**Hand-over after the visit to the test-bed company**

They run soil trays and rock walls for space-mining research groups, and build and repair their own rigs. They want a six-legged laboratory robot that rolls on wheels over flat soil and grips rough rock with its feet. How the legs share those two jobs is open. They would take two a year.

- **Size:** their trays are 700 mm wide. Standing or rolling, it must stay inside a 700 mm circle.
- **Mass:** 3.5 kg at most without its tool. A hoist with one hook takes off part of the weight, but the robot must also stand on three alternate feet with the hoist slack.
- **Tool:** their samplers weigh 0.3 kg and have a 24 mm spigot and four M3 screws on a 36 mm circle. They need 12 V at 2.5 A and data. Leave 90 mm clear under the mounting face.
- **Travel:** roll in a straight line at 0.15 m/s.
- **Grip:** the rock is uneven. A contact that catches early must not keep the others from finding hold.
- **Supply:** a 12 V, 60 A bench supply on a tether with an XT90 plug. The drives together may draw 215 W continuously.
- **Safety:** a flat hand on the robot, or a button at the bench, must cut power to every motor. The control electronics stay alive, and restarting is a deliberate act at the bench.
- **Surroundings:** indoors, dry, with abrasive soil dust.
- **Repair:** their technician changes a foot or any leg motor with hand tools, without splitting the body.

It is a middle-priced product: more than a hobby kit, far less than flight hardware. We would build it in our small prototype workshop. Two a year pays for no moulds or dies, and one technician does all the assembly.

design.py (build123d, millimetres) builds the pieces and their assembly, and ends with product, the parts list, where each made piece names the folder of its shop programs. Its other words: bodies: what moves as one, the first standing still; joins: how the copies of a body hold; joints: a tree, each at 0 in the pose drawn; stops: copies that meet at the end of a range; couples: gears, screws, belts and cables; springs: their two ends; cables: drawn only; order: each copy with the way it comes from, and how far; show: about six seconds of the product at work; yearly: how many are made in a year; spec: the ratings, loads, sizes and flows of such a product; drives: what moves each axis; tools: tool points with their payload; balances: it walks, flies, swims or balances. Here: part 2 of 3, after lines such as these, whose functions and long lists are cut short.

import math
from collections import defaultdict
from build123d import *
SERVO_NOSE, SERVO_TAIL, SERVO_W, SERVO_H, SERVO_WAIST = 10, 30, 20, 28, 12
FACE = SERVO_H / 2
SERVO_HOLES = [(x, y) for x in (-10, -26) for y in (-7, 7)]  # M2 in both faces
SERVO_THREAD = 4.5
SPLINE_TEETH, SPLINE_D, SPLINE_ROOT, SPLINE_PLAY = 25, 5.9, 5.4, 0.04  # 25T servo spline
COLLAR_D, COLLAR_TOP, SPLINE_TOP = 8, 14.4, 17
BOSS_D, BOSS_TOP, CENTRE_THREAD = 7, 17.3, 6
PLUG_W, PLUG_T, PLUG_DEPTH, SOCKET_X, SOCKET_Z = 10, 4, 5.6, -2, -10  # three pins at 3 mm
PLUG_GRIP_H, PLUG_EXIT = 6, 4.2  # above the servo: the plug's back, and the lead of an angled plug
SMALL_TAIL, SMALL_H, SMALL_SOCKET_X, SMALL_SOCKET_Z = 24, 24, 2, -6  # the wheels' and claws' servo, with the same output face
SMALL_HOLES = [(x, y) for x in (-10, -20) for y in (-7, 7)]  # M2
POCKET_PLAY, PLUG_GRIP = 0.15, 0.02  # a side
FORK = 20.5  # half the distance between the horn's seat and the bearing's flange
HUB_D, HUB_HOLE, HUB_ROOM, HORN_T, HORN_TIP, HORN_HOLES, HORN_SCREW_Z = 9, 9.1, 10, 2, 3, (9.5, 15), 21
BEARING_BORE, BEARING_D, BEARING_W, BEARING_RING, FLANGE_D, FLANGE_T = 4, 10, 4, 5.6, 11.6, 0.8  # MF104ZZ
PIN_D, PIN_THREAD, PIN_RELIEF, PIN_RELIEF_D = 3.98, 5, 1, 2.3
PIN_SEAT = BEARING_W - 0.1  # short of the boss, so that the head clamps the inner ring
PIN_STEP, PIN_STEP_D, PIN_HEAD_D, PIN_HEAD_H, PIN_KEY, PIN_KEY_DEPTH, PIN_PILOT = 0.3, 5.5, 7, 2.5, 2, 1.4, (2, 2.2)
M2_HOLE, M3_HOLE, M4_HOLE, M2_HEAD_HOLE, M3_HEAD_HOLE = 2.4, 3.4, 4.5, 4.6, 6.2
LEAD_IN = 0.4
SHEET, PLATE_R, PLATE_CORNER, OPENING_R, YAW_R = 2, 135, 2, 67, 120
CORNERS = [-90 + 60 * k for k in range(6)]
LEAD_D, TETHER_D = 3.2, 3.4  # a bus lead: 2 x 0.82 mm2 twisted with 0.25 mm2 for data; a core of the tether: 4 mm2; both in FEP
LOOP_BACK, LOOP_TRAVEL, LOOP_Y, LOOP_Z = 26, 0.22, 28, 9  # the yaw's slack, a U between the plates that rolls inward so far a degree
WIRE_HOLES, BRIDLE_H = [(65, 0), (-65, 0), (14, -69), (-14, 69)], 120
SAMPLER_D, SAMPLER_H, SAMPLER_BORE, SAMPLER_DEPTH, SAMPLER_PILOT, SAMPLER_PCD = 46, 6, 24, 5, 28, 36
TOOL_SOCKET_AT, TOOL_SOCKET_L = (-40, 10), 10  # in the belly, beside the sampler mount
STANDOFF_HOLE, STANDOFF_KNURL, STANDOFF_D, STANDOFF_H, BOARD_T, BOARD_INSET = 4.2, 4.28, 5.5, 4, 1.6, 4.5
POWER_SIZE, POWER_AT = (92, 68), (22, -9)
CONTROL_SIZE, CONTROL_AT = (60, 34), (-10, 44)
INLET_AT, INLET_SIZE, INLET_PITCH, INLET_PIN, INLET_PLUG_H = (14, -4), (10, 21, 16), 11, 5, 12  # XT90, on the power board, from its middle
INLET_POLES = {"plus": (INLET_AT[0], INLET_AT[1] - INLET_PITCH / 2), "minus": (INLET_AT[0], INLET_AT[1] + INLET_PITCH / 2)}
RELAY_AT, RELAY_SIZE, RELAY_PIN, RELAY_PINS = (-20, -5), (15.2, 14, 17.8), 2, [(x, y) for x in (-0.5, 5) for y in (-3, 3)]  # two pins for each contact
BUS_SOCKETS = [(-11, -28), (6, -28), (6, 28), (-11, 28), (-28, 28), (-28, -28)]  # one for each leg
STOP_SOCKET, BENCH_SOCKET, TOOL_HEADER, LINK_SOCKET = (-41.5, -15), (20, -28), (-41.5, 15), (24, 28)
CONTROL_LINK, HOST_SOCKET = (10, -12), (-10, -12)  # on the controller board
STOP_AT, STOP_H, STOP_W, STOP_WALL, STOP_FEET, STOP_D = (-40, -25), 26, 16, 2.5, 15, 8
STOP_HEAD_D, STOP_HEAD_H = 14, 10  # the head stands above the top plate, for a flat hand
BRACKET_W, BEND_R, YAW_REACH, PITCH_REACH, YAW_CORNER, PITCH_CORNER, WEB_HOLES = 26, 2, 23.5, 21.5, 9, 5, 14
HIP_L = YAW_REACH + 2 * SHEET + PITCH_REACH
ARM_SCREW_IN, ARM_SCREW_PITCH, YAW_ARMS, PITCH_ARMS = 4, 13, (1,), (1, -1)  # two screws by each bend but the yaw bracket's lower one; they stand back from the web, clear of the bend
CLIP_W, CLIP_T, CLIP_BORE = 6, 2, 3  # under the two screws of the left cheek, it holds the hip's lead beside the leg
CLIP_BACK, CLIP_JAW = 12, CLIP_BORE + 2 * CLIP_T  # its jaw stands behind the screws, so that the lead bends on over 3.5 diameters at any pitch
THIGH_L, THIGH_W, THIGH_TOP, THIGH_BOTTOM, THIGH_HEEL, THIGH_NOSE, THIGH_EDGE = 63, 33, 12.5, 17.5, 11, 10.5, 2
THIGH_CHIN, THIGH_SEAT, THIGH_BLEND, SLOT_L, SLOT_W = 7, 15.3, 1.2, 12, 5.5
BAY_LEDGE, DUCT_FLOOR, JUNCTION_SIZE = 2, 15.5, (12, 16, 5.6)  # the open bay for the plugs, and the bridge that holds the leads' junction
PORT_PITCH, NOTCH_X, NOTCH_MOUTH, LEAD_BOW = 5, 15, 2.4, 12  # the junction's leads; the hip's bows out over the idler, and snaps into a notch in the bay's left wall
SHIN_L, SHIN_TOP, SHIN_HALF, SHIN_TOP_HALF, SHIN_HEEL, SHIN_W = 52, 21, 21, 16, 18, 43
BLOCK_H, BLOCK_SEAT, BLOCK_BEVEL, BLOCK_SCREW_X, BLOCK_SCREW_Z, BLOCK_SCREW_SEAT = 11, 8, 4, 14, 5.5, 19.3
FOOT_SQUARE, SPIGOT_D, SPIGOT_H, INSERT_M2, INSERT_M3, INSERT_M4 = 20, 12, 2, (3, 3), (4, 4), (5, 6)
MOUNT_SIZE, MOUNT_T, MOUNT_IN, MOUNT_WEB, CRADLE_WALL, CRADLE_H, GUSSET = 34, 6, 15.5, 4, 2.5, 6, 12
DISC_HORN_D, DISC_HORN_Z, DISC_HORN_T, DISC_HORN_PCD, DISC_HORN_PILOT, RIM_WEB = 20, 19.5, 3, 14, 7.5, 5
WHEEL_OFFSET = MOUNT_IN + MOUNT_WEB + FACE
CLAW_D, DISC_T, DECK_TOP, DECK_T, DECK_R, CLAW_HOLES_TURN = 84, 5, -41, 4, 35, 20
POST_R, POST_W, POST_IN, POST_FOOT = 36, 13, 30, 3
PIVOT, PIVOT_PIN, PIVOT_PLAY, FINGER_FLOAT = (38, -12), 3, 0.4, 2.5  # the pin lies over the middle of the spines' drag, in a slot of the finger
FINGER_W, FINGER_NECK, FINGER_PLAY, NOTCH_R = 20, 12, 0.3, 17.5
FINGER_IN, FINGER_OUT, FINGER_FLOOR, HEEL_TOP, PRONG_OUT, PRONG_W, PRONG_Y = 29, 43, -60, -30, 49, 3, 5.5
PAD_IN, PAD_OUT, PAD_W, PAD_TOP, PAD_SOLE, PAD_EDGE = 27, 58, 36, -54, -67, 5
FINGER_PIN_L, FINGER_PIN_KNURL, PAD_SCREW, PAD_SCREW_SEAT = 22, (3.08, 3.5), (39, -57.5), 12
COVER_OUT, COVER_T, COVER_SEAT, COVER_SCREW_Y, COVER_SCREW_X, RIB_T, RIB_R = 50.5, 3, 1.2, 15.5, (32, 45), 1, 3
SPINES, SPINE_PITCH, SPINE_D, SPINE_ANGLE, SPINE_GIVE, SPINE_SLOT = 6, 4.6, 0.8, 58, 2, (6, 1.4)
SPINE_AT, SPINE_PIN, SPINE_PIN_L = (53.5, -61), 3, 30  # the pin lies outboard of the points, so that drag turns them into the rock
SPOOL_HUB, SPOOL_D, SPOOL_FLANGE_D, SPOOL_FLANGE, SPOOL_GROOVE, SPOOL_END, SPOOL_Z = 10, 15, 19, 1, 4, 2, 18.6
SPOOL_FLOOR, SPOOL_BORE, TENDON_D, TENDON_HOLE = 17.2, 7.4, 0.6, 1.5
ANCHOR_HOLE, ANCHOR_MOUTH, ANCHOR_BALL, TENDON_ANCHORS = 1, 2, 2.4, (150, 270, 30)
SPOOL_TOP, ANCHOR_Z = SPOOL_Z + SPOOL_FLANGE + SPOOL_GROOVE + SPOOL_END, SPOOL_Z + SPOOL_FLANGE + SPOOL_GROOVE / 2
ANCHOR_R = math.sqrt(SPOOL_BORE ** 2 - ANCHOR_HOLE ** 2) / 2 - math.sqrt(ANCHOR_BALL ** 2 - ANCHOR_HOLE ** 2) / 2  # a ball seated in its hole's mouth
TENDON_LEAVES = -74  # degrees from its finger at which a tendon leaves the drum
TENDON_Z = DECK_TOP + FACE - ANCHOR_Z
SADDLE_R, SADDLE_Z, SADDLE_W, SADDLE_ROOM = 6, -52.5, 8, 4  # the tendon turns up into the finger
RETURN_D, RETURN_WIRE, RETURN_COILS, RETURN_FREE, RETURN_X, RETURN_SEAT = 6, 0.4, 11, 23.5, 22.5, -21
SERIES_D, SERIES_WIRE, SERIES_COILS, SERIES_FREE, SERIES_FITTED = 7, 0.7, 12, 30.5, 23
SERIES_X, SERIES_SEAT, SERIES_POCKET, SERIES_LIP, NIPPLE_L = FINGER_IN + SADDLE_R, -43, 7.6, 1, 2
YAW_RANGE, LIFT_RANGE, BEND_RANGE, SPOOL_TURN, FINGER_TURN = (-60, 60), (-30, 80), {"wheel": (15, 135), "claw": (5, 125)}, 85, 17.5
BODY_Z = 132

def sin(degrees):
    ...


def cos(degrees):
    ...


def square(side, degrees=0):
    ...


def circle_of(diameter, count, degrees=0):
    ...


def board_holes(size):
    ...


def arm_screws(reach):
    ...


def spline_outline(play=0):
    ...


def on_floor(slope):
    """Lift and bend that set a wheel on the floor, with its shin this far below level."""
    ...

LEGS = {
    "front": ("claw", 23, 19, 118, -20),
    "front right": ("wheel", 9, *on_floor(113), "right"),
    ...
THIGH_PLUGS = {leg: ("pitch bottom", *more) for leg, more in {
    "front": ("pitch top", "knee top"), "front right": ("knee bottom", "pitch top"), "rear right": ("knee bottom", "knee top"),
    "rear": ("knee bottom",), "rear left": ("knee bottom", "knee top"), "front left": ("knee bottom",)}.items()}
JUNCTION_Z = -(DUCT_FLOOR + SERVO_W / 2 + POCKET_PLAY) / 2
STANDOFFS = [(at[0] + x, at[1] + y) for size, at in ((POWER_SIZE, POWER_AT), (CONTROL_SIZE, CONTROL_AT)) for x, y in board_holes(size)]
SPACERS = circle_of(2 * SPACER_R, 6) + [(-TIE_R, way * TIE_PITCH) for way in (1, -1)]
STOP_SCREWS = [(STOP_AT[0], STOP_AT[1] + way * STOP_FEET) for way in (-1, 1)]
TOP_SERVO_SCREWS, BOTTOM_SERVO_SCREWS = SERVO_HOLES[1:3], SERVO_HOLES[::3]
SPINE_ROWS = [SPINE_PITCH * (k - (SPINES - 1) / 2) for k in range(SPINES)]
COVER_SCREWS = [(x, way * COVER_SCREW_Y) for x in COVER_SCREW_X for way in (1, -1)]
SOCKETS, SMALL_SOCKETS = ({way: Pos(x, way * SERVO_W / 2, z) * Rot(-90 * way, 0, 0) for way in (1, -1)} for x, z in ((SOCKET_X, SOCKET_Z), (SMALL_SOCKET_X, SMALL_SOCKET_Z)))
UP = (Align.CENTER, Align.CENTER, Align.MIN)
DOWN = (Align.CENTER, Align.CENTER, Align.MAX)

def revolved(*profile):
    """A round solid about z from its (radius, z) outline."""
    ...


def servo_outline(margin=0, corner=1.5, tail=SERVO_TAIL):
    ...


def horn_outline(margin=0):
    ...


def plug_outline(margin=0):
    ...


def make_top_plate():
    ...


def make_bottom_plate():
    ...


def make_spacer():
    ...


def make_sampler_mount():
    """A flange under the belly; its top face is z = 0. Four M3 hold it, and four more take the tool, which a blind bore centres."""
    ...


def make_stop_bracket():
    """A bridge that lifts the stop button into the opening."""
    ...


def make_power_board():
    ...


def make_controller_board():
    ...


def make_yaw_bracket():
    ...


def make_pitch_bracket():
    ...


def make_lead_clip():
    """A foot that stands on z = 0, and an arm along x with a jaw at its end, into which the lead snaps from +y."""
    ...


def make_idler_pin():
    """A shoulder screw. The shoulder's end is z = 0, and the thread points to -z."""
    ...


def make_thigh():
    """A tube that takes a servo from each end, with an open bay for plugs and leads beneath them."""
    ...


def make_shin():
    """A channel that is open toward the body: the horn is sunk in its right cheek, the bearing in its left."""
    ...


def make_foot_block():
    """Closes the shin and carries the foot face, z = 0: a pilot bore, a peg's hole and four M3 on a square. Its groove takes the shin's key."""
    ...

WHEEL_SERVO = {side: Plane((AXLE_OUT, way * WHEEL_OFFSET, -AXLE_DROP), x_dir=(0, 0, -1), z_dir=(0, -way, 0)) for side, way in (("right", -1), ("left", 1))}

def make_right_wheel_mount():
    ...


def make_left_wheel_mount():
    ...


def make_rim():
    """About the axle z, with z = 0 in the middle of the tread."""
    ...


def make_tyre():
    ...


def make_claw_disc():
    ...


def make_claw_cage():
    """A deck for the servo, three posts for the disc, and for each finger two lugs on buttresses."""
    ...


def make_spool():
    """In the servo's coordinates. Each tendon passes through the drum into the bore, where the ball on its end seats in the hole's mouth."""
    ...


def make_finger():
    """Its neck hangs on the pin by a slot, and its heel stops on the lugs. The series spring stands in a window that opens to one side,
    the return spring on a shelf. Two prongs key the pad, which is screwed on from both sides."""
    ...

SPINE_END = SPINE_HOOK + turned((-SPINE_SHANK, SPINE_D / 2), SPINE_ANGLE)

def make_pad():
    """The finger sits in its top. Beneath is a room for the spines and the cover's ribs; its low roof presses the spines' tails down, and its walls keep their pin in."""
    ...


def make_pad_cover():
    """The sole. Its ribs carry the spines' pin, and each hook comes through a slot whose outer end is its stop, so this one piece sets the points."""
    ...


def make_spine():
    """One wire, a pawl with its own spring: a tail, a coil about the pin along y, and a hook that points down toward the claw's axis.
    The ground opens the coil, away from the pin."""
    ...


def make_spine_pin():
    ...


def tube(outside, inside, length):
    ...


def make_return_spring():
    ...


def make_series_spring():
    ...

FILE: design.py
# ---------------------------------------------------------------- bought parts


def servo_case(tail, height, holes, sockets):
    with BuildPart() as case:
        extrude(Pos(0, 0, FACE) * servo_outline(tail=tail), -height)
        chamfer(case.faces().filter_by(Axis.Z).edges(), 0.5)
        with Locations((0, 0, FACE)):
            Cylinder(COLLAR_D / 2 + 0.03, CENTRE_THREAD, align=DOWN, mode=Mode.SUBTRACT)
        with Locations(*[(x, y, FACE) for x, y in holes]):
            Cylinder(1, SERVO_THREAD, align=DOWN, mode=Mode.SUBTRACT)
        for socket in sockets.values():
            extrude(socket * plug_outline(), -PLUG_DEPTH, mode=Mode.SUBTRACT)
    return case.part


def make_servo_case():
    with BuildPart() as case:
        add(servo_case(SERVO_TAIL, SERVO_H, SERVO_HOLES, SOCKETS))
        extrude(servo_outline(1) - servo_outline(-1, 0.5), SERVO_WAIST / 2, both=True, mode=Mode.SUBTRACT)
        add(revolved((0, -FACE), (0, -BOSS_TOP), (PIN_STEP_D / 2, -BOSS_TOP), (BOSS_D / 2, 0.7 - BOSS_TOP), (BOSS_D / 2, -FACE)))
        with Locations((0, 0, -BOSS_TOP)):
            Cylinder(1.5, CENTRE_THREAD, align=UP, mode=Mode.SUBTRACT)
        with Locations(*[(x, y, -FACE) for x, y in SERVO_HOLES]):
            Cylinder(1, SERVO_THREAD, align=UP, mode=Mode.SUBTRACT)
    return case.part


def make_foot_servo_case():
    return servo_case(SMALL_TAIL, SMALL_H, SMALL_HOLES, SMALL_SOCKETS)


def make_servo_middle_case():
    with BuildPart() as middle:
        extrude(servo_outline() - servo_outline(-1, 0.5), SERVO_WAIST / 2, both=True)
    return middle.part


def make_servo_output():
    with BuildPart() as output:
        with Locations((0, 0, COLLAR_TOP)):
            Cylinder(COLLAR_D / 2, COLLAR_TOP - FACE + CENTRE_THREAD - 0.05, align=DOWN)
        with BuildSketch(Plane.XY.offset(COLLAR_TOP)):
            Polygon(*spline_outline(), align=None)
        extrude(amount=SPLINE_TOP - COLLAR_TOP)
        with Locations((0, 0, SPLINE_TOP)):
            Cylinder(1.5, CENTRE_THREAD, align=DOWN, mode=Mode.SUBTRACT)
    return output.part


def horn_hub(top):
    with BuildPart() as hub:
        add(revolved((0, COLLAR_TOP), (HUB_D / 2 - LEAD_IN, COLLAR_TOP), (HUB_D / 2, COLLAR_TOP + LEAD_IN), (HUB_D / 2, top), (M3_HEAD_HOLE / 2, top),
                     (M3_HEAD_HOLE / 2, HORN_SCREW_Z), (1.6, HORN_SCREW_Z), (1.6, SPLINE_TOP), (0, SPLINE_TOP)))
        with BuildSketch(Plane.XY.offset(COLLAR_TOP)):
            Polygon(*spline_outline(SPLINE_PLAY / 2), align=None)
        extrude(amount=SPLINE_TOP - COLLAR_TOP, mode=Mode.SUBTRACT)
    return hub.part


def make_horn():
    with BuildPart() as horn:
        with BuildSketch(Plane.XY.offset(FORK)):
            add(horn_outline())
            Circle(M3_HEAD_HOLE / 2, mode=Mode.SUBTRACT)
            with Locations(*[(x, 0) for x in HORN_HOLES]):
                Circle(1.1, mode=Mode.SUBTRACT)
        extrude(amount=HORN_T)
        add(horn_hub(FORK + HORN_T))
    return horn.part


def make_disc_horn():
    with BuildPart() as horn:
        with BuildSketch(Plane.XY.offset(DISC_HORN_Z)):
            Circle(DISC_HORN_D / 2)
            Circle(M3_HEAD_HOLE / 2, mode=Mode.SUBTRACT)
            with Locations(*circle_of(DISC_HORN_PCD, 4)):
                Circle(1.5, mode=Mode.SUBTRACT)
        extrude(amount=DISC_HORN_T)
        add(horn_hub(DISC_HORN_Z + DISC_HORN_T))
        add(Pos(0, 0, DISC_HORN_Z + DISC_HORN_T) * tube(DISC_HORN_PILOT, M3_HEAD_HOLE, 1.5))
    return horn.part


def make_bearing_inner():
    return tube(BEARING_RING, BEARING_BORE, BEARING_W)


def make_bearing_outer():
    inside, neck = BEARING_RING / 2 + 0.05, BEARING_W - FLANGE_T
    return revolved((inside, 0.2), (BEARING_D / 2 - 1, 0.2), (BEARING_D / 2 - 1, 0), (BEARING_D / 2 - 0.2, 0), (BEARING_D / 2, 0.2), (BEARING_D / 2, neck), (FLANGE_D / 2, neck),
                    (FLANGE_D / 2, BEARING_W), (BEARING_D / 2 - 1, BEARING_W), (BEARING_D / 2 - 1, BEARING_W - 0.2), (inside, BEARING_W - 0.2))


def make_bus_plug():
    with BuildPart() as plug:
        with BuildSketch(Plane.XY.offset(-PLUG_DEPTH)):
            add(plug_outline(PLUG_GRIP))
        extrude(amount=PLUG_DEPTH + PLUG_GRIP_H)
        chamfer(plug.edges().filter_by(Axis.X).group_by(Axis.Z)[-1].filter_by(lambda edge: edge.length > PLUG_T), LEAD_IN)
    return plug.part


def make_angled_plug():
    """Its lead leaves along -x, toward the servo's tail."""
    with BuildPart() as plug:
        add(make_bus_plug())
        with BuildSketch(Plane.YZ.offset(-PLUG_W / 2)):
            with Locations((0, PLUG_EXIT)):
                Circle(LEAD_D / 2)
        extrude(amount=-LEAD_IN)
    return plug.part


def make_lead_junction():
    with BuildPart() as junction:
        Box(*JUNCTION_SIZE)
        chamfer(junction.faces().filter_by(Axis.X).edges(), LEAD_IN)
    return junction.part


def make_screw(d, length, head_d, head_h, crown, key, point=0):
    """The head stands on z = 0. crown: the diameter of its top; key: its hexagon socket, or 0 for a cross recess."""
    tip = [(0, -length), (0.1 * d, -length), (d / 2, point - length)] if point else [(0, -length), (0.38 * d, -length), (d / 2, 0.12 * d - length)]
    with BuildPart() as screw:
        with BuildSketch(Plane.XZ):
            with BuildLine():
                rim = head_h - min((head_d - crown) / 2, 0.85 * head_h)
                Polyline((crown / 2, head_h), (0, head_h), *tip, (d / 2, 0), (head_d / 2, 0), (head_d / 2, rim))
                RadiusArc((head_d / 2, rim), (crown / 2, head_h), -0.75 * (head_d - crown))
            make_face()
        revolve(axis=Axis.Z)
        with BuildSketch(Plane.XY.offset(head_h)):
            if key:
                RegularPolygon(key / 2, 6, major_radius=False)
            else:
                Rectangle(d, d / 4)
                Rectangle(d / 4, d)
        extrude(amount=-0.55 * head_h, mode=Mode.SUBTRACT)
    return screw.part


def make_tendon_ball():
    with BuildPart() as ball:
        Sphere(ANCHOR_BALL / 2)
        Hole(TENDON_D / 2)
    return ball.part


def make_dust_plug():
    """Shuts a servo's spare socket; a rib on its back is there to pull it by."""
    with BuildPart() as plug:
        with BuildSketch():
            add(plug_outline(POCKET_PLAY))
        extrude(amount=-PLUG_DEPTH / 2)
        Box(PLUG_W, PLUG_T / 2, PLUG_GRIP_H / 2, align=UP)
    return plug.part


def make_nut(d, flats, height):
    with BuildPart() as nut:
        with BuildSketch():
            RegularPolygon(flats / 2, 6, major_radius=False)
            Circle(d / 2, mode=Mode.SUBTRACT)
        extrude(amount=height)
    return nut.part


def make_lock_nut():
    with BuildPart() as nut:
        add(make_nut(3, 5.5, 2.4))
        add(revolved((1.5, 2.4), (2.6, 2.4), (2.2, 4), (1.5, 4)))
    return nut.part


def make_standoff():
    """Its knurled shank, above z = 0, is broached into the board."""
    return revolved((1.5, -STANDOFF_H), (STANDOFF_D / 2, -STANDOFF_H), (STANDOFF_D / 2, 0), (STANDOFF_KNURL / 2, 0), (STANDOFF_KNURL / 2, BOARD_T - 0.1), (1.5, BOARD_T - 0.1))


def make_insert(d, size):
    return revolved((d / 2, 0), (d / 2, -size[1]), (size[0] / 2, -size[1]), (size[0] / 2, 0))


def make_finger_pin():
    r, knurl, start = PIVOT_PIN / 2, FINGER_PIN_KNURL[0] / 2, FINGER_PIN_L - FINGER_PIN_KNURL[1]
    return revolved((0, 0), (r - LEAD_IN, 0), (r, LEAD_IN), (r, start), (knurl, start + LEAD_IN), (knurl, FINGER_PIN_L), (0, FINGER_PIN_L))


def make_stop_button():
    r = STOP_HEAD_D / 2
    with BuildPart() as button:
        add(revolved((0, -12), (STOP_D / 2, -12), (STOP_D / 2, 0), (5.5, 0), (5.5, 1.5), (3, 1.5), (3, STOP_HEAD_H - 4), (r, STOP_HEAD_H - 4), (r, STOP_HEAD_H), (0, STOP_HEAD_H)))
        fillet(button.edges().group_by(Axis.Z)[-1], 3)
        with Locations((0, -2, -12), (0, 2, -12)):
            Box(2, 0.5, 4, align=DOWN)
    return button.part


def make_tool_socket():
    """Its flange lies under z = 0, and its three solder lugs stand on top."""
    with BuildPart() as socket:
        add(revolved((0, -3), (5.5, -3), (5.5, 0), (STOP_D / 2, 0), (STOP_D / 2, TOOL_SOCKET_L), (0, TOOL_SOCKET_L)))
        with Locations((0, 0, -3)), PolarLocations(1.7, 3):
            Cylinder(0.5, 6, align=UP, mode=Mode.SUBTRACT)
        with Locations((0, 0, TOOL_SOCKET_L)), PolarLocations(1.7, 3):
            Cylinder(0.6, 3, align=UP)
    return socket.part


def make_relay():
    with BuildPart() as relay:
        Box(*RELAY_SIZE, align=UP)
        chamfer(relay.edges().group_by(Axis.Z)[-1], LEAD_IN)
    return relay.part


def xt90(margin):
    """The chamfered end, at +y, is the minus pole."""
    with BuildSketch() as outline:
        Rectangle(INLET_SIZE[0] - 2 * margin, INLET_SIZE[1] - 2 * margin)
        chamfer(outline.vertices().group_by(Axis.Y)[-1], 3 - margin / 2)
    return outline.sketch


def make_inlet():
    with BuildPart() as inlet:
        extrude(xt90(0), INLET_SIZE[2])
        extrude(Pos(0, 0, INLET_SIZE[2]) * xt90(0.8), -9, mode=Mode.SUBTRACT)
    return inlet.part


def make_inlet_plug():
    with BuildPart() as plug:
        extrude(xt90(0), INLET_PLUG_H)
        extrude(xt90(0.8 - PLUG_GRIP), -9)
    return plug.part


# ---------------------------------------------------------------- where each copy sits, what carries it, and when it goes in

PLACES, BODIES = defaultdict(list), defaultdict(list, frame=[])
JOINS, JOINTS, STOPS, COUPLES, SPRINGS, DRIVES, CABLES, ORDER = [], [], [], [], [], [], [], []
BODY = Pos(0, 0, BODY_Z)
ACROSS, OVER, ALONG = Rot(90, 0, 0), Rot(180, 0, 0), Rot(0, 90, 0)
LEG_TORQUE, FOOT_TORQUE = (0.8, 2.45), (0.35, 1.0)  # rated and stall, N m at 12 V


def point(frame, x=0, y=0, z=0):
    return [round(v, 3) for v in (frame * Pos(x, y, z)).position]


def heading(frame, x=0, y=0, z=0):
    return [round(v, 6) for v in ((frame * Pos(x, y, z)).position - frame.position).normalized()]


def stroke(frame, x=0, y=0, z=0):
    return [round(v, 3) for v in (frame * Pos(x, y, z)).position - frame.position]


def copy(piece, body, place):
    PLACES[piece].append(place)
    BODIES[body].append(f"{piece}-{len(PLACES[piece])}")
    return BODIES[body][-1]


def put(steps, copies, frame=None, way=(0, 0, 1), travel=20):
    steps.append({"put": copies} | ({"from": heading(frame, *way), "travel": travel} if frame else {}))
    return copies


def fit(steps, piece, body, frame, spots=((0, 0),), z=0, way=(0, 0, 1), travel=20):
    """Copies of a piece at spots of a frame, put in together along way."""
    return put(steps, [copy(piece, body, frame * Pos(x, y, z)) for x, y in spots], frame, way, travel)


def group(name):
    ORDER.append({"group": name, "steps": []})
    return ORDER[-1]["steps"]


def join(copies, holder, how):
    JOINS.extend([one, holder, how] for one in copies)


def servo(steps, body, frame, driven, driven_frame, way=(0, 0, 1), travel=45, parts=("Servo case", "Servo middle case", "Servo output")):
    """Returns the case and the output."""
    unit = [*(copy(part, body, frame) for part in parts[:-1]), copy(parts[-1], driven, driven_frame)]
    put(steps, unit, frame, way, travel)
    return [unit[0], unit[-1]]


def foot_servo(steps, body, frame, driven, seat):
    unit = servo(steps, body, frame, driven, frame, (0, 0, -1), 40, ("Foot servo case", "Foot servo output"))
    fit(steps, "Pan screw M2x6", body, frame, SMALL_HOLES, FACE + seat, travel=12)
    return unit


def plug(steps, body, socket, case, piece="Angled plug"):
    """Plugs a lead into a servo; returns the frame at which it leaves the plug."""
    join(fit(steps, piece, body, socket, travel=9), case, "press")
    return socket * (Pos(-PLUG_W / 2, 0, PLUG_EXIT) * Rot(0, -90, 0) if piece == "Angled plug" else Pos(0, 0, PLUG_GRIP_H))


def foot_plugs(steps, body, frame, case, way):
    plug(steps, body, frame * SMALL_SOCKETS[-way], case, "Dust plug")
    return plug(steps, body, frame * SMALL_SOCKETS[way], case, "Bus plug")


def bearing(steps, body, fork, fork_piece, frame):
    """Pressed into the loose fork, with an anvil behind its cheek."""
    rear = frame * OVER * Pos(0, 0, BOSS_TOP)
    rings = put(steps, [copy("Bearing inner ring", body, rear), copy("Bearing outer ring", fork, rear)], rear, travel=8)
    join(rings[1:], fork_piece, "press")


def pivot(steps, body, fork, frame, horn_screw):
    """Closes a fork on its servo: the pin through the bearing on one side, horn and screws on the other."""
    fit(steps, "Idler pin", body, frame * OVER, z=BOSS_TOP + BEARING_W - PIN_SEAT, travel=12)
    fit(steps, "Horn", fork, frame, travel=12)
    fit(steps, "Button screw M3x8", fork, frame, z=HORN_SCREW_Z, travel=12)
    fit(steps, horn_screw, fork, frame, [(x, 0) for x in HORN_HOLES], FORK + HORN_T, travel=8)


def hip_bracket(name, body, hip, frame, reach, arms):
    """A bracket with its bearing and arm screws, built aside. Returns the group."""
    label = f"{hip} {name.lower()}"
    steps = group(label)
    piece, = put(steps, [copy(name, hip, frame)])
    bearing(steps, body, hip, piece, frame)
    for way in arms:
        fit(steps, "Pan screw M2x3", hip, frame if way > 0 else frame * OVER, arm_screws(reach), FORK, travel=8)
    return [f"@{label}"]


def axis(name, on, moves, frame, by, speed, limits=None, now=0, torque=LEG_TORQUE, way=1):
    JOINTS.append({"name": name, "type": "hinge", "on": on, "moves": moves, "at": point(frame), "axis": heading(frame, z=way)}
                  | ({"range": [limits[0] - now, limits[1] - now]} if limits else {}))
    DRIVES.append({"joint": name, "by": by, "rated": torque[0], "peak": torque[1], "speed": speed, "brake": False})


def cable(d, finish, *way):
    """way: (body, frame, point, direction) along the cable."""
    CABLES.append({"d": d, "finish": finish, "through": [[body, point(frame, *at), heading(frame, *along)] for body, frame, at, along in way]})


def leaving(body, frame):
    return body, frame, (0, 0, 0), (0, 0, 1)


def entering(body, frame):
    return body, frame, (0, 0, 0), (0, 0, -1)


def foot_block(steps, body, foot, carrier):
    join(fit(steps, "Insert M3", body, foot, square(FOOT_SQUARE), travel=8), carrier, "press")
    fit(steps, "Foot block", body, foot)
    fit(steps, "Cap screw M3x12", body, foot, square(FOOT_SQUARE), BLOCK_SEAT)


def wheel_foot(leg, shin, foot, side):
    wheel, frame, way = f"{leg} wheel", foot * WHEEL_SERVO[side].location, 1 if side == "right" else -1
    tread = frame * Pos(0, 0, WHEEL_OFFSET)
    steps = group(wheel)
    rim, = put(steps, [copy("Rim", wheel, tread)])
    tyre, = fit(steps, "Tyre", wheel, tread, travel=30)
    join([tyre], rim, "glue")
    steps = group(f"{leg} foot")
    mount, = put(steps, [copy(f"{side.title()} wheel mount", shin, foot)])
    unit = foot_servo(steps, shin, frame, wheel, MOUNT_WEB / 2)
    fit(steps, "Disc horn", wheel, frame)
    fit(steps, "Button screw M3x8", wheel, frame, z=HORN_SCREW_Z)
    put(steps, [f"@{wheel}"], frame, travel=40)
    fit(steps, "Button screw M3x8", wheel, frame, circle_of(DISC_HORN_PCD, 4), DISC_HORN_Z + DISC_HORN_T + RIM_WEB, travel=30)
    foot_block(steps, shin, foot, mount)
    axis(wheel, shin, wheel, tread, unit, 270, torque=FOOT_TORQUE, way=way)
    return foot_plugs(steps, shin, frame, unit[0], way)


def tendon(spool, shin, finger, at):
    """A steel rope with a crimped stop at each end. The nipple goes on at the bench. The plain end goes through spring, finger and drum, and is marked
    taut with the claw open; with that finger pushed shut the mark stands out of the spool's bore, and takes the ball."""
    anchor, drum, saddle = -TENDON_ANCHORS[0], (SPOOL_D + TENDON_D) / 2, SADDLE_R - (TENDON_HOLE - TENDON_D) / 2
    radial = lambda r: (spool, at * Rot(0, 0, anchor), (r, 0, TENDON_Z), (1, 0, 0))
    wrapped = lambda body, a: (body, at * Rot(0, 0, a), (drum, 0, TENDON_Z), (0, 1, 0))
    cable(TENDON_D, "steel", radial(ANCHOR_R), radial(drum - 1.6), wrapped(spool, anchor + 14), wrapped(spool, anchor + 50), wrapped(shin, TENDON_LEAVES),
          (finger, at, (FINGER_IN, 0, SADDLE_Z + SADDLE_R - saddle), (1, 0.2, -0.1)), (finger, at, (SERIES_X - 0.3, 0, SADDLE_Z + SADDLE_R), (0, 0, 1)),
          (finger, at, (SERIES_X, 0, SERIES_SEAT + SERIES_FITTED + NIPPLE_L), (0, 0, 1)))


def claw_foot(leg, shin, foot, turn):
    claw = foot * Rot(0, 0, turn)
    spool, frame = f"{leg} spool", claw * Pos(0, 0, DECK_TOP + FACE) * OVER
    fingers = {f"{leg} finger {k + 1}": claw * Rot(0, 0, 120 * k) for k in range(3)}
    levers = {}
    for finger, at in fingers.items():
        steps = group(finger)
        put(steps, [copy("Pad cover", finger, at)])
        fit(steps, "Spine", finger, at, [(SPINE_AT[0], y) for y in SPINE_ROWS], SPINE_AT[1], travel=14)
        fit(steps, "Spine pin", finger, at * ACROSS, [SPINE_AT], -SPINE_PIN_L / 2, travel=40)
        fit(steps, "Pad", finger, at, travel=12)
        fit(steps, "Tapping screw 2.2x9.5", finger, at * OVER, COVER_SCREWS, -PAD_SOLE - COVER_T + COVER_SEAT, travel=14)
        levers[finger], = fit(steps, "Finger", finger, at, travel=10)
        for side in (ACROSS, ACROSS * OVER):
            fit(steps, "Tapping screw 2.2x9.5", finger, at * Pos(PAD_SCREW[0], 0, PAD_SCREW[1]) * side, z=PAD_SCREW_SEAT, travel=16)
        steps.append({"put": [copy("Series spring", finger, at * Pos(SERIES_X, 0, SERIES_SEAT))], "path": [stroke(at, z=NIPPLE_L - LEAD_IN), stroke(at, y=-FINGER_W)]})
        fit(steps, "Tendon nipple", finger, at, [(SERIES_X, 0)], SERIES_SEAT + SERIES_FITTED, (0, -1, 0))
    steps = group(f"{leg} foot")
    cage, = put(steps, [copy("Claw cage", shin, claw)])
    join(fit(steps, "Insert M4", shin, claw, circle_of(2 * POST_R, 3, 60), -DISC_T, travel=10), cage, "press")
    unit = foot_servo(steps, shin, frame, spool, DECK_T / 2)
    fit(steps, "Spool", spool, frame, travel=12)
    fit(steps, "Washer M3", spool, frame, z=SPOOL_FLOOR, travel=12)
    fit(steps, "Button screw M3x6", spool, frame, z=SPOOL_FLOOR + 0.5)
    lead = foot_plugs(steps, shin, frame, unit[0], 1 if turn < 0 else -1)
    axis(f"{leg} claw", shin, spool, frame, unit, 90, (0, SPOOL_TURN), torque=FOOT_TORQUE)
    for finger, at in fingers.items():
        put(steps, [f"@{finger}"], at, (0, 0, -1), 45)
        pin, = fit(steps, "Finger pin", shin, at * ACROSS, [PIVOT], -FINGER_PIN_L / 2, travel=30)
        join([pin], cage, "press")
        spring, = fit(steps, "Return spring", shin, at, [(RETURN_X, 0)], RETURN_SEAT)
        JOINTS.append({"name": finger, "type": "turn-slide", "on": shin, "moves": finger, "at": point(at, PIVOT[0], 0, PIVOT[1]), "axis": heading(at, z=1),
                       "about": heading(at, y=1), "range": {"slide": [0, FINGER_FLOAT], "turn": [0, FINGER_TURN]}})
        COUPLES.append({"follows": f"{finger}.turn", "drive": f"{leg} claw", "ratio": FINGER_TURN / SPOOL_TURN, "cable": True})
        SPRINGS.append({"copy": spring, "from": [finger, point(at, RETURN_X, 0, RETURN_SEAT)], "to": [shin, point(at, RETURN_X, 0, -DISC_T)]})
        STOPS.append({"joint": f"{finger}.turn", "at": 0, "between": [levers[finger], cage]})
        STOPS.extend({"joint": f"{finger}.slide", "at": end, "between": [levers[finger], pin]} for end in (0, FINGER_FLOAT))
        tendon(spool, shin, finger, at)
    steps.extend({"put": [copy("Tendon ball", spool, seat * ALONG)], "path": [stroke(seat, x=-LEAD_IN), stroke(seat, z=8)]}
                 for seat in (frame * Rot(0, 0, anchor) * Pos(ANCHOR_R, 0, ANCHOR_Z) for anchor in TENDON_ANCHORS))
    disc, = fit(steps, "Claw disc", shin, claw)
    fit(steps, "Button screw M4x10", shin, claw, circle_of(2 * POST_R, 3, 60))
    foot_block(steps, shin, foot, disc)
    return lead


def mounted_board(name, top, size):
    """A board with its standoffs, built aside. Returns the group's steps and the board."""
    steps = group(name.lower())
    pcb, = put(steps, [copy(name, "frame", top * Pos(0, 0, -BOARD_T))])
    join(fit(steps, "Standoff", "frame", top, board_holes(size), -BOARD_T, (0, 0, -1), 10), pcb, "press")
    return steps, pcb


def build_body():
    """Returns each leg's yaw servo and the frames at which the leads leave its two plugs, and the top of the two boards."""
    floor, steps, hips = BODY * Pos(0, 0, -FACE), ORDER, {}
    belly = floor * Pos(0, 0, -SHEET) * OVER
    flipped = lambda spots: [(x, -y) for x, y in spots]
    power, control = (floor * Pos(*at, STANDOFF_H + BOARD_T) for at in (POWER_AT, CONTROL_AT))
    mounted_board("Controller board", control, CONTROL_SIZE)
    aside, pcb = mounted_board("Power board", power, POWER_SIZE)
    join(fit(aside, "Relay", "frame", power, [RELAY_AT]), pcb, "solder")
    inlet, = fit(aside, "Inlet", "frame", power, [INLET_AT])
    join([inlet], pcb, "solder")
    aside = group("stop button")
    put(aside, [copy("Stop bracket", "frame", floor * Pos(*STOP_AT))])
    fit(aside, "Stop button", "frame", floor, [STOP_AT], STOP_H)
    fit(aside, "Button nut", "frame", floor, [STOP_AT], STOP_H - STOP_WALL - 2, (0, 0, -1))

    put(steps, [copy("Bottom plate", "frame", floor * Pos(0, 0, -SHEET))])
    fit(steps, "Sampler mount", "frame", floor, z=-SHEET, way=(0, 0, -1))
    fit(steps, "Button screw M3x8", "frame", floor, circle_of(SAMPLER_PCD, 4, 45))
    fit(steps, "Spacer", "frame", floor, SPACERS)
    fit(steps, "Button screw M3x8", "frame", belly, SPACERS)
    fit(steps, "Top plate", "frame", BODY, z=FACE)
    for corner, (leg, (_, yaw, *_)) in zip(CORNERS, LEGS.items()):
        frame = BODY * Rot(0, 0, corner) * Pos(YAW_R, 0, 0)
        unit = servo(steps, "frame", frame, f"{leg} hip", frame * Rot(0, 0, yaw), (1, 0, 0))
        fit(steps, "Pan screw M2x6", "frame", frame * OVER, flipped(BOTTOM_SERVO_SCREWS), FACE + SHEET)
        fit(steps, "Pan screw M2x6", "frame", frame, TOP_SERVO_SCREWS, FACE + SHEET)
        hips[leg] = frame, unit, [plug(steps, "frame", frame * SOCKETS[side], unit[0]) for side in (-1, 1)]
    fit(steps, "Button screw M3x8", "frame", BODY, SPACERS, FACE + SHEET)
    # The boards go in through the opening, and are screwed from the belly.
    steps.append({"put": ["@controller board"], "path": [[0, 0, 3], [0, -CONTROL_AT[1], 0], [0, 0, 40]]})
    steps.append({"put": ["@power board"], "path": [[0, 0, 3], [-POWER_AT[0], 1.5, 0], [0, 0, 40]]})
    fit(steps, "Button screw M3x6", "frame", belly, flipped(STANDOFFS))
    steps.append({"put": ["@stop button"], "path": [[0, STOP_FEET, 0], [0, 0, 40]]})
    fit(steps, "Button screw M3x10", "frame", belly, flipped(STOP_SCREWS))
    fit(steps, "Lock nut M3", "frame", floor, STOP_SCREWS, STOP_WALL, travel=35)
    fit(steps, "Tool socket", "frame", floor, [TOOL_SOCKET_AT], -SHEET, (0, 0, -1))
    fit(steps, "Button nut", "frame", floor, [TOOL_SOCKET_AT])
    join(fit(steps, "Inlet plug", "frame", power, [INLET_AT], INLET_SIZE[2]), inlet, "press")
    return hips, power, control

def build_leg(leg, corner, yaw_servo):
    """Returns the frames of hip, thigh and shin, of the thigh's plugs, and of the foot's."""
    kind, yaw, lift, bend, turn = LEGS[leg]
    hip, thigh, shin = (f"{leg} {link}" for link in ("hip", "thigh", "shin"))
    at_hip = corner * Rot(0, 0, yaw)
    at_thigh = at_hip * Pos(HIP_L, 0, 0) * Rot(0, -lift, 0)
    at_shin = at_thigh * Pos(THIGH_L, 0, 0) * Rot(0, bend - 90, 0)
    pitch_horn, knee_horn = at_hip * Pos(HIP_L, 0, 0) * ACROSS * Rot(0, 0, 180), at_shin * ACROSS * Rot(0, 0, -90)
    face = at_shin * Pos(0, 0, -SHIN_L)

    yaw_bracket = hip_bracket("Yaw bracket", "frame", hip, at_hip, YAW_REACH, YAW_ARMS)
    pitch_bracket = hip_bracket("Pitch bracket", thigh, hip, pitch_horn, PITCH_REACH, PITCH_ARMS[:1])
    steps = group(hip)
    put(steps, yaw_bracket)
    put(steps, pitch_bracket, pitch_horn, (-1, 0, 0))
    fit(steps, "Button screw M3x10", hip, at_hip * ALONG, square(WEB_HOLES), YAW_REACH + 2 * SHEET)
    fit(steps, "Lock nut M3", hip, at_hip * ALONG * OVER, square(WEB_HOLES), -YAW_REACH)
    put(ORDER, [f"@{hip}"], at_hip, (1, 0, 0), 35)
    pivot(ORDER, "frame", hip, at_hip, "Pan screw M2x4")
    axis(f"{leg} yaw", "frame", hip, at_hip, yaw_servo, 60, YAW_RANGE, yaw)

    steps, units, plugs = group(thigh), [], {}
    housing, = put(steps, [copy("Thigh", thigh, at_thigh)])
    join(fit(steps, "Lead junction", thigh, at_thigh, [(THIGH_L / 2, 0)], JUNCTION_Z, (1, 0, 0), 45), housing, "press")
    for end, frame, driven, horn, up in (("pitch", at_thigh * ACROSS * Rot(0, 0, 180), hip, pitch_horn, -1), ("knee", at_thigh * Pos(THIGH_L, 0, 0) * ACROSS, shin, knee_horn, 1)):
        units.append(servo(steps, thigh, frame, driven, horn, (1, 0, 0)))
        for side in (frame, frame * OVER):
            fit(steps, "Pan screw M2x5", thigh, side, SERVO_HOLES[:2], THIGH_SEAT, travel=8)
        for socket, way in ((f"{end} top", up), (f"{end} bottom", -up)):
            plugs[socket] = plug(steps, thigh, frame * SOCKETS[way], units[-1][0], "Angled plug" if socket in THIGH_PLUGS[leg] else "Dust plug")
    put(ORDER, [f"@{thigh}"], at_hip, (1, 0, 0), 35)
    pivot(ORDER, thigh, hip, pitch_horn, "Pan screw M2x4")
    fit(ORDER, "Lead clip", hip, pitch_horn * OVER, [(PITCH_REACH - ARM_SCREW_IN, 0)], FORK, travel=8)
    fit(ORDER, "Pan screw M2x5", hip, pitch_horn * OVER, arm_screws(PITCH_REACH), FORK + CLIP_T, travel=8)
    axis(f"{leg} pitch", hip, thigh, pitch_horn, units[0], 90, LIFT_RANGE, lift)

    steps = group(shin)
    channel, = put(steps, [copy("Shin", shin, at_shin)])
    join(fit(steps, "Insert M2", shin, knee_horn, [(x, 0) for x in HORN_HOLES], FORK, travel=8), channel, "press")
    bearing(steps, thigh, shin, channel, knee_horn)
    put(ORDER, [f"@{shin}"], at_shin, (1, 0, 0), 45)
    pivot(ORDER, thigh, shin, knee_horn, "Pan screw M2x5")
    axis(f"{leg} knee", thigh, shin, knee_horn, units[1], 90, BEND_RANGE[kind], bend, way=-1)

    foot_plug = (wheel_foot if kind == "wheel" else claw_foot)(leg, shin, face, turn)
    put(ORDER, [f"@{leg} foot"], face, (0, 0, -1), 20)
    for side in (ACROSS, ACROSS * OVER * Rot(0, 0, 180)):
        fit(ORDER, "Tapping screw 2.2x9.5", shin, face * side, [(way * BLOCK_SCREW_X, BLOCK_SCREW_Z) for way in (-1, 1)], BLOCK_SCREW_SEAT, travel=14)
    return at_hip, at_thigh, at_shin, plugs, foot_plug


def wire_leg(leg, socket):
    """One branch of the bus: power board, yaw servo, the junction in the thigh, pitch and knee servo, foot servo. Each plug takes one lead."""
    (corner, _, (feed, onward)), (at_hip, at_thigh, at_shin, plugs, foot_plug) = HIPS[leg], FRAMES[leg]
    hip, thigh, shin = (f"{leg} {link}" for link in ("hip", "thigh", "shin"))
    lead = lambda *way: cable(LEAD_D, "black rubber", *way)
    forth, back, plug_y = (1, 0, 0), (-1, 0, 0), SERVO_W / 2 + PLUG_EXIT
    port = lambda face, y, along: (thigh, at_thigh, ((THIGH_L + face * JUNCTION_SIZE[0]) / 2, y, JUNCTION_Z), along)
    start, gate = (POWER * Pos(*socket, 9)).position, (corner * Pos(-50, -plug_y, 0)).position
    across = (Vector(gate.X, gate.Y) - Vector(start.X, start.Y)).normalized()
    round_stop = [("frame", BODY, (STOP_AT[0], STOP_AT[1] - STOP_FEET, 8), back)] if leg == "front left" else []
    lead(("frame", Pos(start), (0, 0, 0), (0, 0, 1)), ("frame", Pos(start), across * 11 + (0, 0, 11), across), *round_stop,
         ("frame", corner, (-32, -plug_y, -5), (1, 0, -0.4)), entering("frame", feed))
    # The hip's lead stays level with the hip and beside it, clear of the wheel or claw that tucks in underneath.
    slack, rise = LOOP_BACK + LOOP_TRAVEL * LEGS[leg][1], Vector(0, LOOP_Y - plug_y, LOOP_Z - SOCKET_Z)
    clip, cheek = HIP_L - PITCH_REACH + ARM_SCREW_IN - CLIP_BACK, FORK + CLIP_JAW / 2
    notch = Vector(NOTCH_X, 0, JUNCTION_Z)
    lead(leaving("frame", onward), ("frame", corner, (-slack, plug_y, SOCKET_Z), back), ("frame", corner, rise / 2 + (-slack - rise.length / 2, plug_y, SOCKET_Z), rise),
         ("frame", corner, (-slack, LOOP_Y, LOOP_Z), forth), *[(hip, at_hip, (clip + way * CLIP_W / 2, cheek, 0), forth) for way in (-1, 1)],
         (thigh, at_thigh, notch - notch.normalized() * LEAD_BOW + (0, THIGH_W / 2 + LEAD_BOW + LEAD_D, 0), notch),
         *[(thigh, at_thigh, notch + (0, y, 0), (0, -1, 0)) for y in (THIGH_W / 2 + LEAD_D, FACE + 1.5)], port(-1, PORT_PITCH, forth))
    lead(port(-1, 0, back), entering(thigh, plugs["pitch bottom"]))
    if "knee bottom" in THIGH_PLUGS[leg]:
        lead(port(1, PORT_PITCH, forth), entering(thigh, plugs["knee bottom"]))
    else:
        lead(leaving(thigh, plugs["pitch top"]), (thigh, at_thigh, (THIGH_L / 2, 13, plug_y + 0.5), forth), entering(thigh, plugs["knee top"]))
    source, over_thigh, down_shin = FOOT_LEADS[leg]
    first = leaving(thigh, plugs[source]) if source in plugs else port(source, -PORT_PITCH, (source, 0, 0))
    lead(first, *[(thigh, at_thigh, *step) for step in over_thigh], *[(shin, at_shin, *step) for step in down_shin], entering(shin, foot_plug))


def wire_body():
    """Stop button, tool socket, the link between the boards, the tether's last length and the suspension bridle with its eye."""
    up, down, apex = (0, 0, 1), (0, 0, -1), BODY * Pos(0, 0, FACE + SHEET + BRIDLE_H)
    for way in (-1, 1):
        cable(1.2, "red plastic", ("frame", BODY, (STOP_AT[0] + 1, STOP_AT[1] + 2 * way, STOP_H - FACE - 15), (1, 0, 0)), ("frame", BODY, (STOP_AT[0] + 9, STOP_AT[1] + 2 * way, 0.5), (1, 0, 1)),
              ("frame", POWER, (STOP_SOCKET[0] - 4.5, STOP_SOCKET[1] + 1.25 * way, 12), (1, 0, 0)), ("frame", POWER, (STOP_SOCKET[0], STOP_SOCKET[1] + 1.25 * way, 7), down))
    header, socket = (POWER * Pos(*TOOL_HEADER, 8)).position, (BODY * Pos(*TOOL_SOCKET_AT, TOOL_SOCKET_L + 3 - FACE - SHEET)).position
    cable(2.2, "black rubber", ("frame", Pos(header), (0, 0, 0), up), ("frame", Pos((header + socket) / 2), (0, 0, 11), socket - header - (0, 0, socket.Z - header.Z)), ("frame", Pos(socket), (0, 0, 0), down))
    cable(2.6, "red plastic", ("frame", POWER, (*LINK_SOCKET, 7), up), ("frame", POWER, (LINK_SOCKET[0] - 8, LINK_SOCKET[1] + 5, 17), (-1, 0.6, 0.1)),
          ("frame", CONTROL, (CONTROL_LINK[0] + 9, CONTROL_LINK[1], 16), (-1, 0, 0)), ("frame", CONTROL, (*CONTROL_LINK, 7), down))
    for way, pole, finish in ((-1, "plus", "#7a1c1c plastic"), (1, "minus", "black rubber")):
        cable(TETHER_D, finish, ("frame", POWER, (*INLET_POLES[pole], INLET_SIZE[2] + INLET_PLUG_H), up), ("frame", apex, (14 + 1.8 * way, 2 * way - 6, -20), (-0.3, 0.1, 1)), ("frame", apex, (4 + 1.8 * way, -3, 24), (-0.1, 0, 1)))
    cable(1.6, "grey plastic", ("frame", CONTROL, (*HOST_SOCKET, 7), up), ("frame", apex, (0, 12, -20), (0.1, -0.3, 1)), ("frame", apex, (2, 2.5, 24), up))
    cable(2, "black rubber", ("frame", POWER, (*BENCH_SOCKET, 7), up), ("frame", apex, (20, -12, -20), (-0.3, 0.2, 1)), ("frame", apex, (9, -3, 24), (-0.1, 0, 1)))
    cable(1, "black plastic", *[("frame", apex * Pos(5, -1, 20) * Rot(0, 0, a), (7, 0, 0), (0, 1, 0)) for a in range(0, 450, 90)])  # ties the tether to the eye
    for x, y in WIRE_HOLES:
        rise = (-x, -y, BRIDLE_H)
        cable(1, "steel", ("frame", BODY, (0, 0, FACE + 2 * (y != 0)), (x, y, 0)), ("frame", BODY, (0.93 * x, 0.93 * y, FACE - 3), (x, y, 0)),
              ("frame", BODY, (x, y, FACE + 1), up), ("frame", BODY, (0.96 * x, 0.96 * y, FACE + SHEET + 7), rise), ("frame", apex, (0, 0, 0), rise))
    cable(2, "steel", ("frame", apex, (0, 0, 0), (0.4, 0, 1)), ("frame", apex, (7, 0, 17), up), ("frame", apex, (0, 0, 24), (-1, 0, 0)), ("frame", apex, (-7, 0, 17), down), ("frame", apex, (0, 0, 0), (0.4, 0, -1)))


def stance(kind, **angles):
    """Joint values that give every leg of a kind these angles: yaw, pitch, knee. A dict gives one for each leg."""
    return {f"{leg} {joint}": round((angle[leg] if isinstance(angle, dict) else angle) - LEGS[leg][("yaw", "pitch", "knee").index(joint) + 1], 2)
            for leg in LEGS if LEGS[leg][0] == kind for joint, angle in angles.items()}


def feet(kind, value):
    return {f"{leg} {kind}": value for leg in LEGS if LEGS[leg][0] == kind}


def closed(share, press):
    """Joint values of claws that are pressed so far onto flat ground and closed by this share: each finger rides up in its slot as its spines pass under the pin."""
    out, below, turn = SPINE_AT[0] + SPINE_END.X - PIVOT[0], PIVOT[1] - PAD_SOLE + SPINE_GIVE, share * FINGER_TURN
    rise = round(press + out * sin(turn) + below * (cos(turn) - 1), 2)
    return feet("claw", share * SPOOL_TURN) | {f"{leg} finger {k}.slide": rise for leg in LEGS if LEGS[leg][0] == "claw" for k in (1, 2, 3)}


# Each foot's lead: the plug or the junction's face that it leaves, then points and directions in the thigh's frame and in the shin's.
# Its slack is enough for a straight knee
THROUGH_CHEEK = (1, [], [((7, 29, -36), (-0.4, 0.8, -1)), ((-26, 41, -75), (-0.6, 0, -1)), ((-26, 40, -106), (1, 0, -1))])
FOOT_LEADS = {
    "front": (-1, [((-15, -1, -27), (-1, -0.5, -0.6))], [((-63, -33, -84), (0.4, -1, -0.2)), ((-20, -48, -80), (1, 0.8, 0.4))]),
    "front right": ("pitch top", [((25, -7, 22), (0.1, -1, -0.2)), ((22, -23, -14), (0.3, 1, -1)), ((10, -3, -37), (-1, -0.4, -0.9))],
                    [((-27, -30, -72), (-0.1, -1, -0.1)), ((-25, -42, -105), (0.7, 0.4, -1))]),
    "rear right": ("knee top", [((37, -8, 21), (-0.3, -1, -0.4)), ((22, -28, -10), (-0.7, -0.4, -1))], [((-33, -47, -73), (1, 0.6, -0.5)), ((-16, -32, -75), (0.7, 1, 0.2))]),
    "rear": THROUGH_CHEEK,
    "rear left": ("knee top", [((36, -8, 21), (-0.3, -1, -0.4)), ((15, -26, -12), (-1, -0.1, -0.9))], [((-65, -8, -79), (0.6, 1, -0.5)), ((-51, 7, -83), (1, 0.7, 0))]),
    "front left": THROUGH_CHEEK,
}
HIPS, POWER, CONTROL = build_body()
FRAMES = {leg: build_leg(leg, corner, unit) for leg, (corner, unit, _) in HIPS.items()}
for name, bus_socket in zip(LEGS, BUS_SOCKETS):
    wire_leg(name, bus_socket)
wire_body()

GRIP_PRESS = 1  # the open fingers stand this far up their slots
GRIP_LIFT = math.degrees(math.asin((SHIN_L - PAD_SOLE + SPINE_GIVE - GRIP_PRESS - BODY_Z) / THIGH_L))
ROLL_LIFT, ROLL_BEND = on_floor(100)
PARALLEL = {"front right": YAW_RANGE[0], "rear": 0, "front left": YAW_RANGE[1]}
SHOW = [
    {"move": stance("claw", yaw=0, pitch=GRIP_LIFT, knee=GRIP_LIFT + 90) | closed(0, GRIP_PRESS), "seconds": 1},
    *({"move": closed(share, GRIP_PRESS), "seconds": 0.25, "steady": True} for share in (0.25, 0.5, 0.75, 1)),
    {"move": stance("wheel", pitch=55, knee=125), "seconds": 0.6},
    {"move": stance("wheel", yaw=PARALLEL), "seconds": 1.6},
    {"move": stance("wheel", pitch=ROLL_LIFT, knee=ROLL_BEND), "seconds": 0.6},
    {"move": closed(0, 0) | stance("claw", pitch=40, knee=110), "seconds": 1},
    {"move": feet("wheel", -270) | {"rear wheel": 270}, "seconds": 1, "steady": True},
]

if __name__ == "__main__":
    def copies(piece, shape):
        return [place * shape for place in PLACES[piece]]

    assembly = Compound(children=[
        *copies("Bottom plate", make_bottom_plate()),  # Bottom plate
        *copies("Top plate", make_top_plate()),  # Top plate
        *copies("Spacer", make_spacer()),  # Spacer
        *copies("Sampler mount", make_sampler_mount()),  # Sampler mount
        *copies("Stop bracket", make_stop_bracket()),  # Stop bracket
        *copies("Power board", make_power_board()),  # Power board
        *copies("Controller board", make_controller_board()),  # Controller board
        *copies("Yaw bracket", make_yaw_bracket()),  # Yaw bracket
        *copies("Pitch bracket", make_pitch_bracket()),  # Pitch bracket
        *copies("Lead clip", make_lead_clip()),  # Lead clip
        *copies("Idler pin", make_idler_pin()),  # Idler pin
        *copies("Thigh", make_thigh()),  # Thigh
        *copies("Shin", make_shin()),  # Shin
        *copies("Foot block", make_foot_block()),  # Foot block
        *copies("Right wheel mount", make_right_wheel_mount()),  # Right wheel mount
        *copies("Left wheel mount", make_left_wheel_mount()),  # Left wheel mount
        *copies("Rim", make_rim()),  # Rim
        *copies("Claw disc", make_claw_disc()),  # Claw disc
        *copies("Claw cage", make_claw_cage()),  # Claw cage
        *copies("Spool", make_spool()),  # Spool
        *copies("Finger", make_finger()),  # Finger
        *copies("Pad", make_pad()),  # Pad
        *copies("Pad cover", make_pad_cover()),  # Pad cover
        *copies("Spine", make_spine()),  # Spine
        *copies("Return spring", make_return_spring()),  # Return spring
        *copies("Series spring", make_series_spring()),  # Series spring
        *copies("Servo case", make_servo_case()),  # Servo case
        *copies("Servo middle case", make_servo_middle_case()),  # Servo middle case
        *copies("Servo output", make_servo_output()),  # Servo output
        *copies("Foot servo case", make_foot_servo_case()),  # Foot servo case
        *copies("Foot servo output", make_servo_output()),  # Foot servo output
        *copies("Horn", make_horn()),  # Horn
        *copies("Disc horn", make_disc_horn()),  # Disc horn
        *copies("Bearing inner ring", make_bearing_inner()),  # Bearing inner ring
        *copies("Bearing outer ring", make_bearing_outer()),  # Bearing outer ring
        *copies("Tyre", make_tyre()),  # Tyre
        *copies("Bus plug", make_bus_plug()),  # Bus plug
        *copies("Angled plug", make_angled_plug()),  # Angled plug
        *copies("Lead junction", make_lead_junction()),  # Lead junction
        *copies("Tool socket", make_tool_socket()),  # Tool socket
        *copies("Relay", make_relay()),  # Relay
        *copies("Inlet", make_inlet()),  # Inlet
        *copies("Inlet plug", make_inlet_plug()),  # Inlet plug
        *copies("Button nut", make_nut(STOP_D, 10, 2)),  # Button nut
        *copies("Stop button", make_stop_button()),  # Stop button
        *copies("Tendon nipple", tube(SERIES_D, TENDON_D, NIPPLE_L)),  # Tendon nipple
        *copies("Tendon ball", make_tendon_ball()),  # Tendon ball
        *copies("Spine pin", make_spine_pin()),  # Spine pin
        *copies("Dust plug", make_dust_plug()),  # Dust plug
        *copies("Finger pin", make_finger_pin()),  # Finger pin
        *copies("Standoff", make_standoff()),  # Standoff
        *copies("Insert M2", make_insert(2, INSERT_M2)),  # Insert M2
        *copies("Insert M3", make_insert(3, INSERT_M3)),  # Insert M3
        *copies("Insert M4", make_insert(4, INSERT_M4)),  # Insert M4
        *copies("Pan screw M2x3", make_screw(2, 3, 4, 1.6, 2.4, 0)),  # Pan screw M2x3
        *copies("Pan screw M2x4", make_screw(2, 4, 4, 1.6, 2.4, 0)),  # Pan screw M2x4
        *copies("Pan screw M2x5", make_screw(2, 5, 4, 1.6, 2.4, 0)),  # Pan screw M2x5
        *copies("Pan screw M2x6", make_screw(2, 6, 4, 1.6, 2.4, 0)),  # Pan screw M2x6
        *copies("Button screw M3x6", make_screw(3, 6, 5.7, 1.65, 2.5, 2)),  # Button screw M3x6
        *copies("Button screw M3x8", make_screw(3, 8, 5.7, 1.65, 2.5, 2)),  # Button screw M3x8
        *copies("Button screw M3x10", make_screw(3, 10, 5.7, 1.65, 2.5, 2)),  # Button screw M3x10
        *copies("Button screw M4x10", make_screw(4, 10, 7.6, 2.2, 3.2, 2.5)),  # Button screw M4x10
        *copies("Cap screw M3x12", make_screw(3, 12, 5.5, 3, 5, 2.5)),  # Cap screw M3x12
        *copies("Tapping screw 2.2x9.5", make_screw(2.2, 9.5, 4.2, 1.8, 2.8, 0, 1.76)),  # Tapping screw 2.2x9.5
        *copies("Lock nut M3", make_lock_nut()),  # Lock nut M3
        *copies("Washer M3", tube(7, 3.2, 0.5)),  # Washer M3
    ])


def made(name, material, finish, **more):
    return {name: {"folder": name.lower().replace(" ", "_"), "material": material, "finish": finish} | more}


def thread(d, start, end, male=False):
    return {"male": male, "d": d, "pitch": {2: 0.4, 3: 0.5, 8: 0.75}[d], "from": list(start), "to": list(end)}


SERVO = "serial bus servo 12 V 2.45 N m 2.7 A, low profile 40 x 20 x 28, metal gears, 12-bit magnetic encoder, rear pivot"
FOOT_SERVO = "serial bus servo 12 V 1.0 N m 0.9 A 60 rpm, endless rotation, 34 x 20 x 24, metal gears, ball bearings, 12-bit magnetic encoder"
BEARING = "flanged shielded ball bearing MF104ZZ 4 x 10 x 4"
WHITE, BLACK, COATED = "white plastic", "#232325 plastic", "#2b2b2e paint"

product = {
    "name": "Six-legged wheel-and-claw space mining robot",
    "yearly": 2,
    "pieces": {
        **made("Bottom plate", "aluminium 6061-T6", "aluminium"),
        **made("Top plate", "aluminium 6061-T6", "aluminium"),
        **made("Spacer", "brass C360", "brass"),
        **made("Sampler mount", "aluminium 6061-T6", "aluminium"),
        **made("Stop bracket", "PA12", WHITE),
        **made("Power board", "FR4", "black plastic"),
        **made("Controller board", "FR4", "black plastic"),
        **made("Yaw bracket", "aluminium 5052-H32", COATED),
        **made("Pitch bracket", "aluminium 5052-H32", COATED),
        **made("Lead clip", "PA12", BLACK),
        **made("Idler pin", "stainless steel 303", "stainless steel", threads=[thread(3, (0, 0, -PIN_RELIEF), (0, 0, -PIN_THREAD), True)]),
        **made("Thigh", "PA12", WHITE),
        **made("Shin", "PA12", WHITE),
        **made("Foot block", "PA12", WHITE),
        **made("Right wheel mount", "PA12", BLACK),
        **made("Left wheel mount", "PA12", BLACK),
        **made("Rim", "PA12", BLACK),
        **made("Claw disc", "PA12", BLACK),
        **made("Claw cage", "PA12", BLACK),
        **made("Spool", "aluminium 6061-T6", "aluminium"),
        **made("Finger", "PA12", BLACK),
        **made("Pad", "PA12", WHITE),
        **made("Pad cover", "PA12", WHITE),
        **made("Spine", "spring steel", "steel", flexible=True),
        **made("Return spring", "spring steel", "steel"),
        **made("Series spring", "spring steel", "steel"),
        "Servo case": {"bought": SERVO, "finish": "black plastic", "material": "PA6-GF30", "grams": 47.5,
                       "threads": [thread(2, (x, y, way * FACE), (x, y, way * (FACE - SERVO_THREAD))) for x, y in SERVO_HOLES for way in (1, -1)]
                       + [thread(3, (0, 0, -BOSS_TOP), (0, 0, CENTRE_THREAD - BOSS_TOP))]},
        "Servo middle case": {"bought": SERVO, "finish": "#a81c5c paint", "material": "aluminium 6061-T6", "grams": 5},
        "Servo output": {"bought": SERVO, "finish": "steel", "material": "steel C45", "grams": 2.5, "threads": [thread(3, (0, 0, SPLINE_TOP), (0, 0, SPLINE_TOP - CENTRE_THREAD))]},
        "Foot servo case": {"bought": FOOT_SERVO, "finish": "black plastic", "material": "PA6-GF30", "grams": 27,
                            "threads": [thread(2, (x, y, FACE), (x, y, FACE - SERVO_THREAD)) for x, y in SMALL_HOLES]},
        "Foot servo output": {"bought": FOOT_SERVO, "finish": "steel", "material": "steel C45", "grams": 2.5, "threads": [thread(3, (0, 0, SPLINE_TOP), (0, 0, SPLINE_TOP - CENTRE_THREAD))]},
        "Horn": {"bought": "servo horn 25T, single arm, aluminium", "finish": COATED, "material": "aluminium 6061-T6", "grams": 1.5},
        "Disc horn": {"bought": "servo disc horn 25T, 4 x M3 on 14, aluminium", "finish": "aluminium", "material": "aluminium 6061-T6", "grams": 3,
                      "threads": [thread(3, (x, y, DISC_HORN_Z + DISC_HORN_T), (x, y, DISC_HORN_Z)) for x, y in circle_of(DISC_HORN_PCD, 4)]},
        "Bearing inner ring": {"bought": BEARING, "finish": "steel", "material": "bearing steel 100Cr6", "grams": 0.4},
        "Bearing outer ring": {"bought": BEARING, "finish": "steel", "material": "bearing steel 100Cr6", "grams": 1.1},
        "Tyre": {"bought": "model tyre 78 x 28 for a 54 mm rim", "finish": "black rubber", "material": "rubber", "grams": 34},
        "Bus plug": {"bought": "keyed plug, 3 pins at 3 mm, 10 A", "finish": "black plastic", "material": "PA6", "grams": 0.5},
        "Angled plug": {"bought": "keyed right-angle plug, 3 pins at 3 mm, 10 A", "finish": "black plastic", "material": "PA6", "grams": 0.5},
        "Lead junction": {"bought": "moulded branch splice for three-wire leads, 12 x 16 x 5.6, 15 A", "finish": "black rubber", "material": "TPE", "grams": 1.5},
        "Tool socket": {"bought": "keyed round panel socket, 3 poles, 30 V 4 A, 8 mm panel hole", "finish": "steel", "material": "brass C360", "grams": 4,
                        "threads": [thread(STOP_D, (0, 0, 0), (0, 0, TOOL_SOCKET_L), True)]},
        "Relay": {"bought": "power relay G8PM, 12 V coil, 60 A lasting, 150 A inrush", "finish": "#2c3566 plastic", "material": "PBT-GF30 V0", "grams": 7.6},
        "Inlet": {"bought": "XT90 board connector, 45 A lasting, 90 A peak", "finish": "#d8a828 plastic", "material": "PA6", "grams": 7},
        "Inlet plug": {"bought": "XT90 cable plug, 45 A lasting, 90 A peak", "finish": "#d8a828 plastic", "material": "PA6", "grams": 7},
        "Stop button": {"bought": "latching stop button, 14 mm mushroom head, 8 mm panel hole, normally closed, 24 V 1 A", "finish": "#7a1c1c plastic", "material": "PA6", "grams": 3,
                        "threads": [thread(STOP_D, (0, 0, 0), (0, 0, -12), True)]},
        "Button nut": {"bought": "panel nut M8x0.75", "finish": "steel", "material": "brass C360", "grams": 0.6, "threads": [thread(STOP_D, (0, 0, 0), (0, 0, 2))]},
        "Tendon nipple": {"bought": "crimp stop 7 x 2 for 0.6 mm wire rope", "finish": "blackened steel", "material": "mild steel S235", "grams": 0.6},
        "Tendon ball": {"bought": "crimp ball end 2.4 for 0.6 mm wire rope, holds 100 N", "finish": "stainless steel", "material": "stainless steel 304", "grams": 0.05},
        "Dust plug": {"bought": "rubber dust plug for a 3-pin bus socket", "finish": "black rubber", "material": "rubber EPDM", "grams": 0.2},
        "Finger pin": {"bought": "hinge pin 3 x 22, knurled at one end", "finish": "stainless steel", "material": "stainless steel 303", "grams": 1.2},
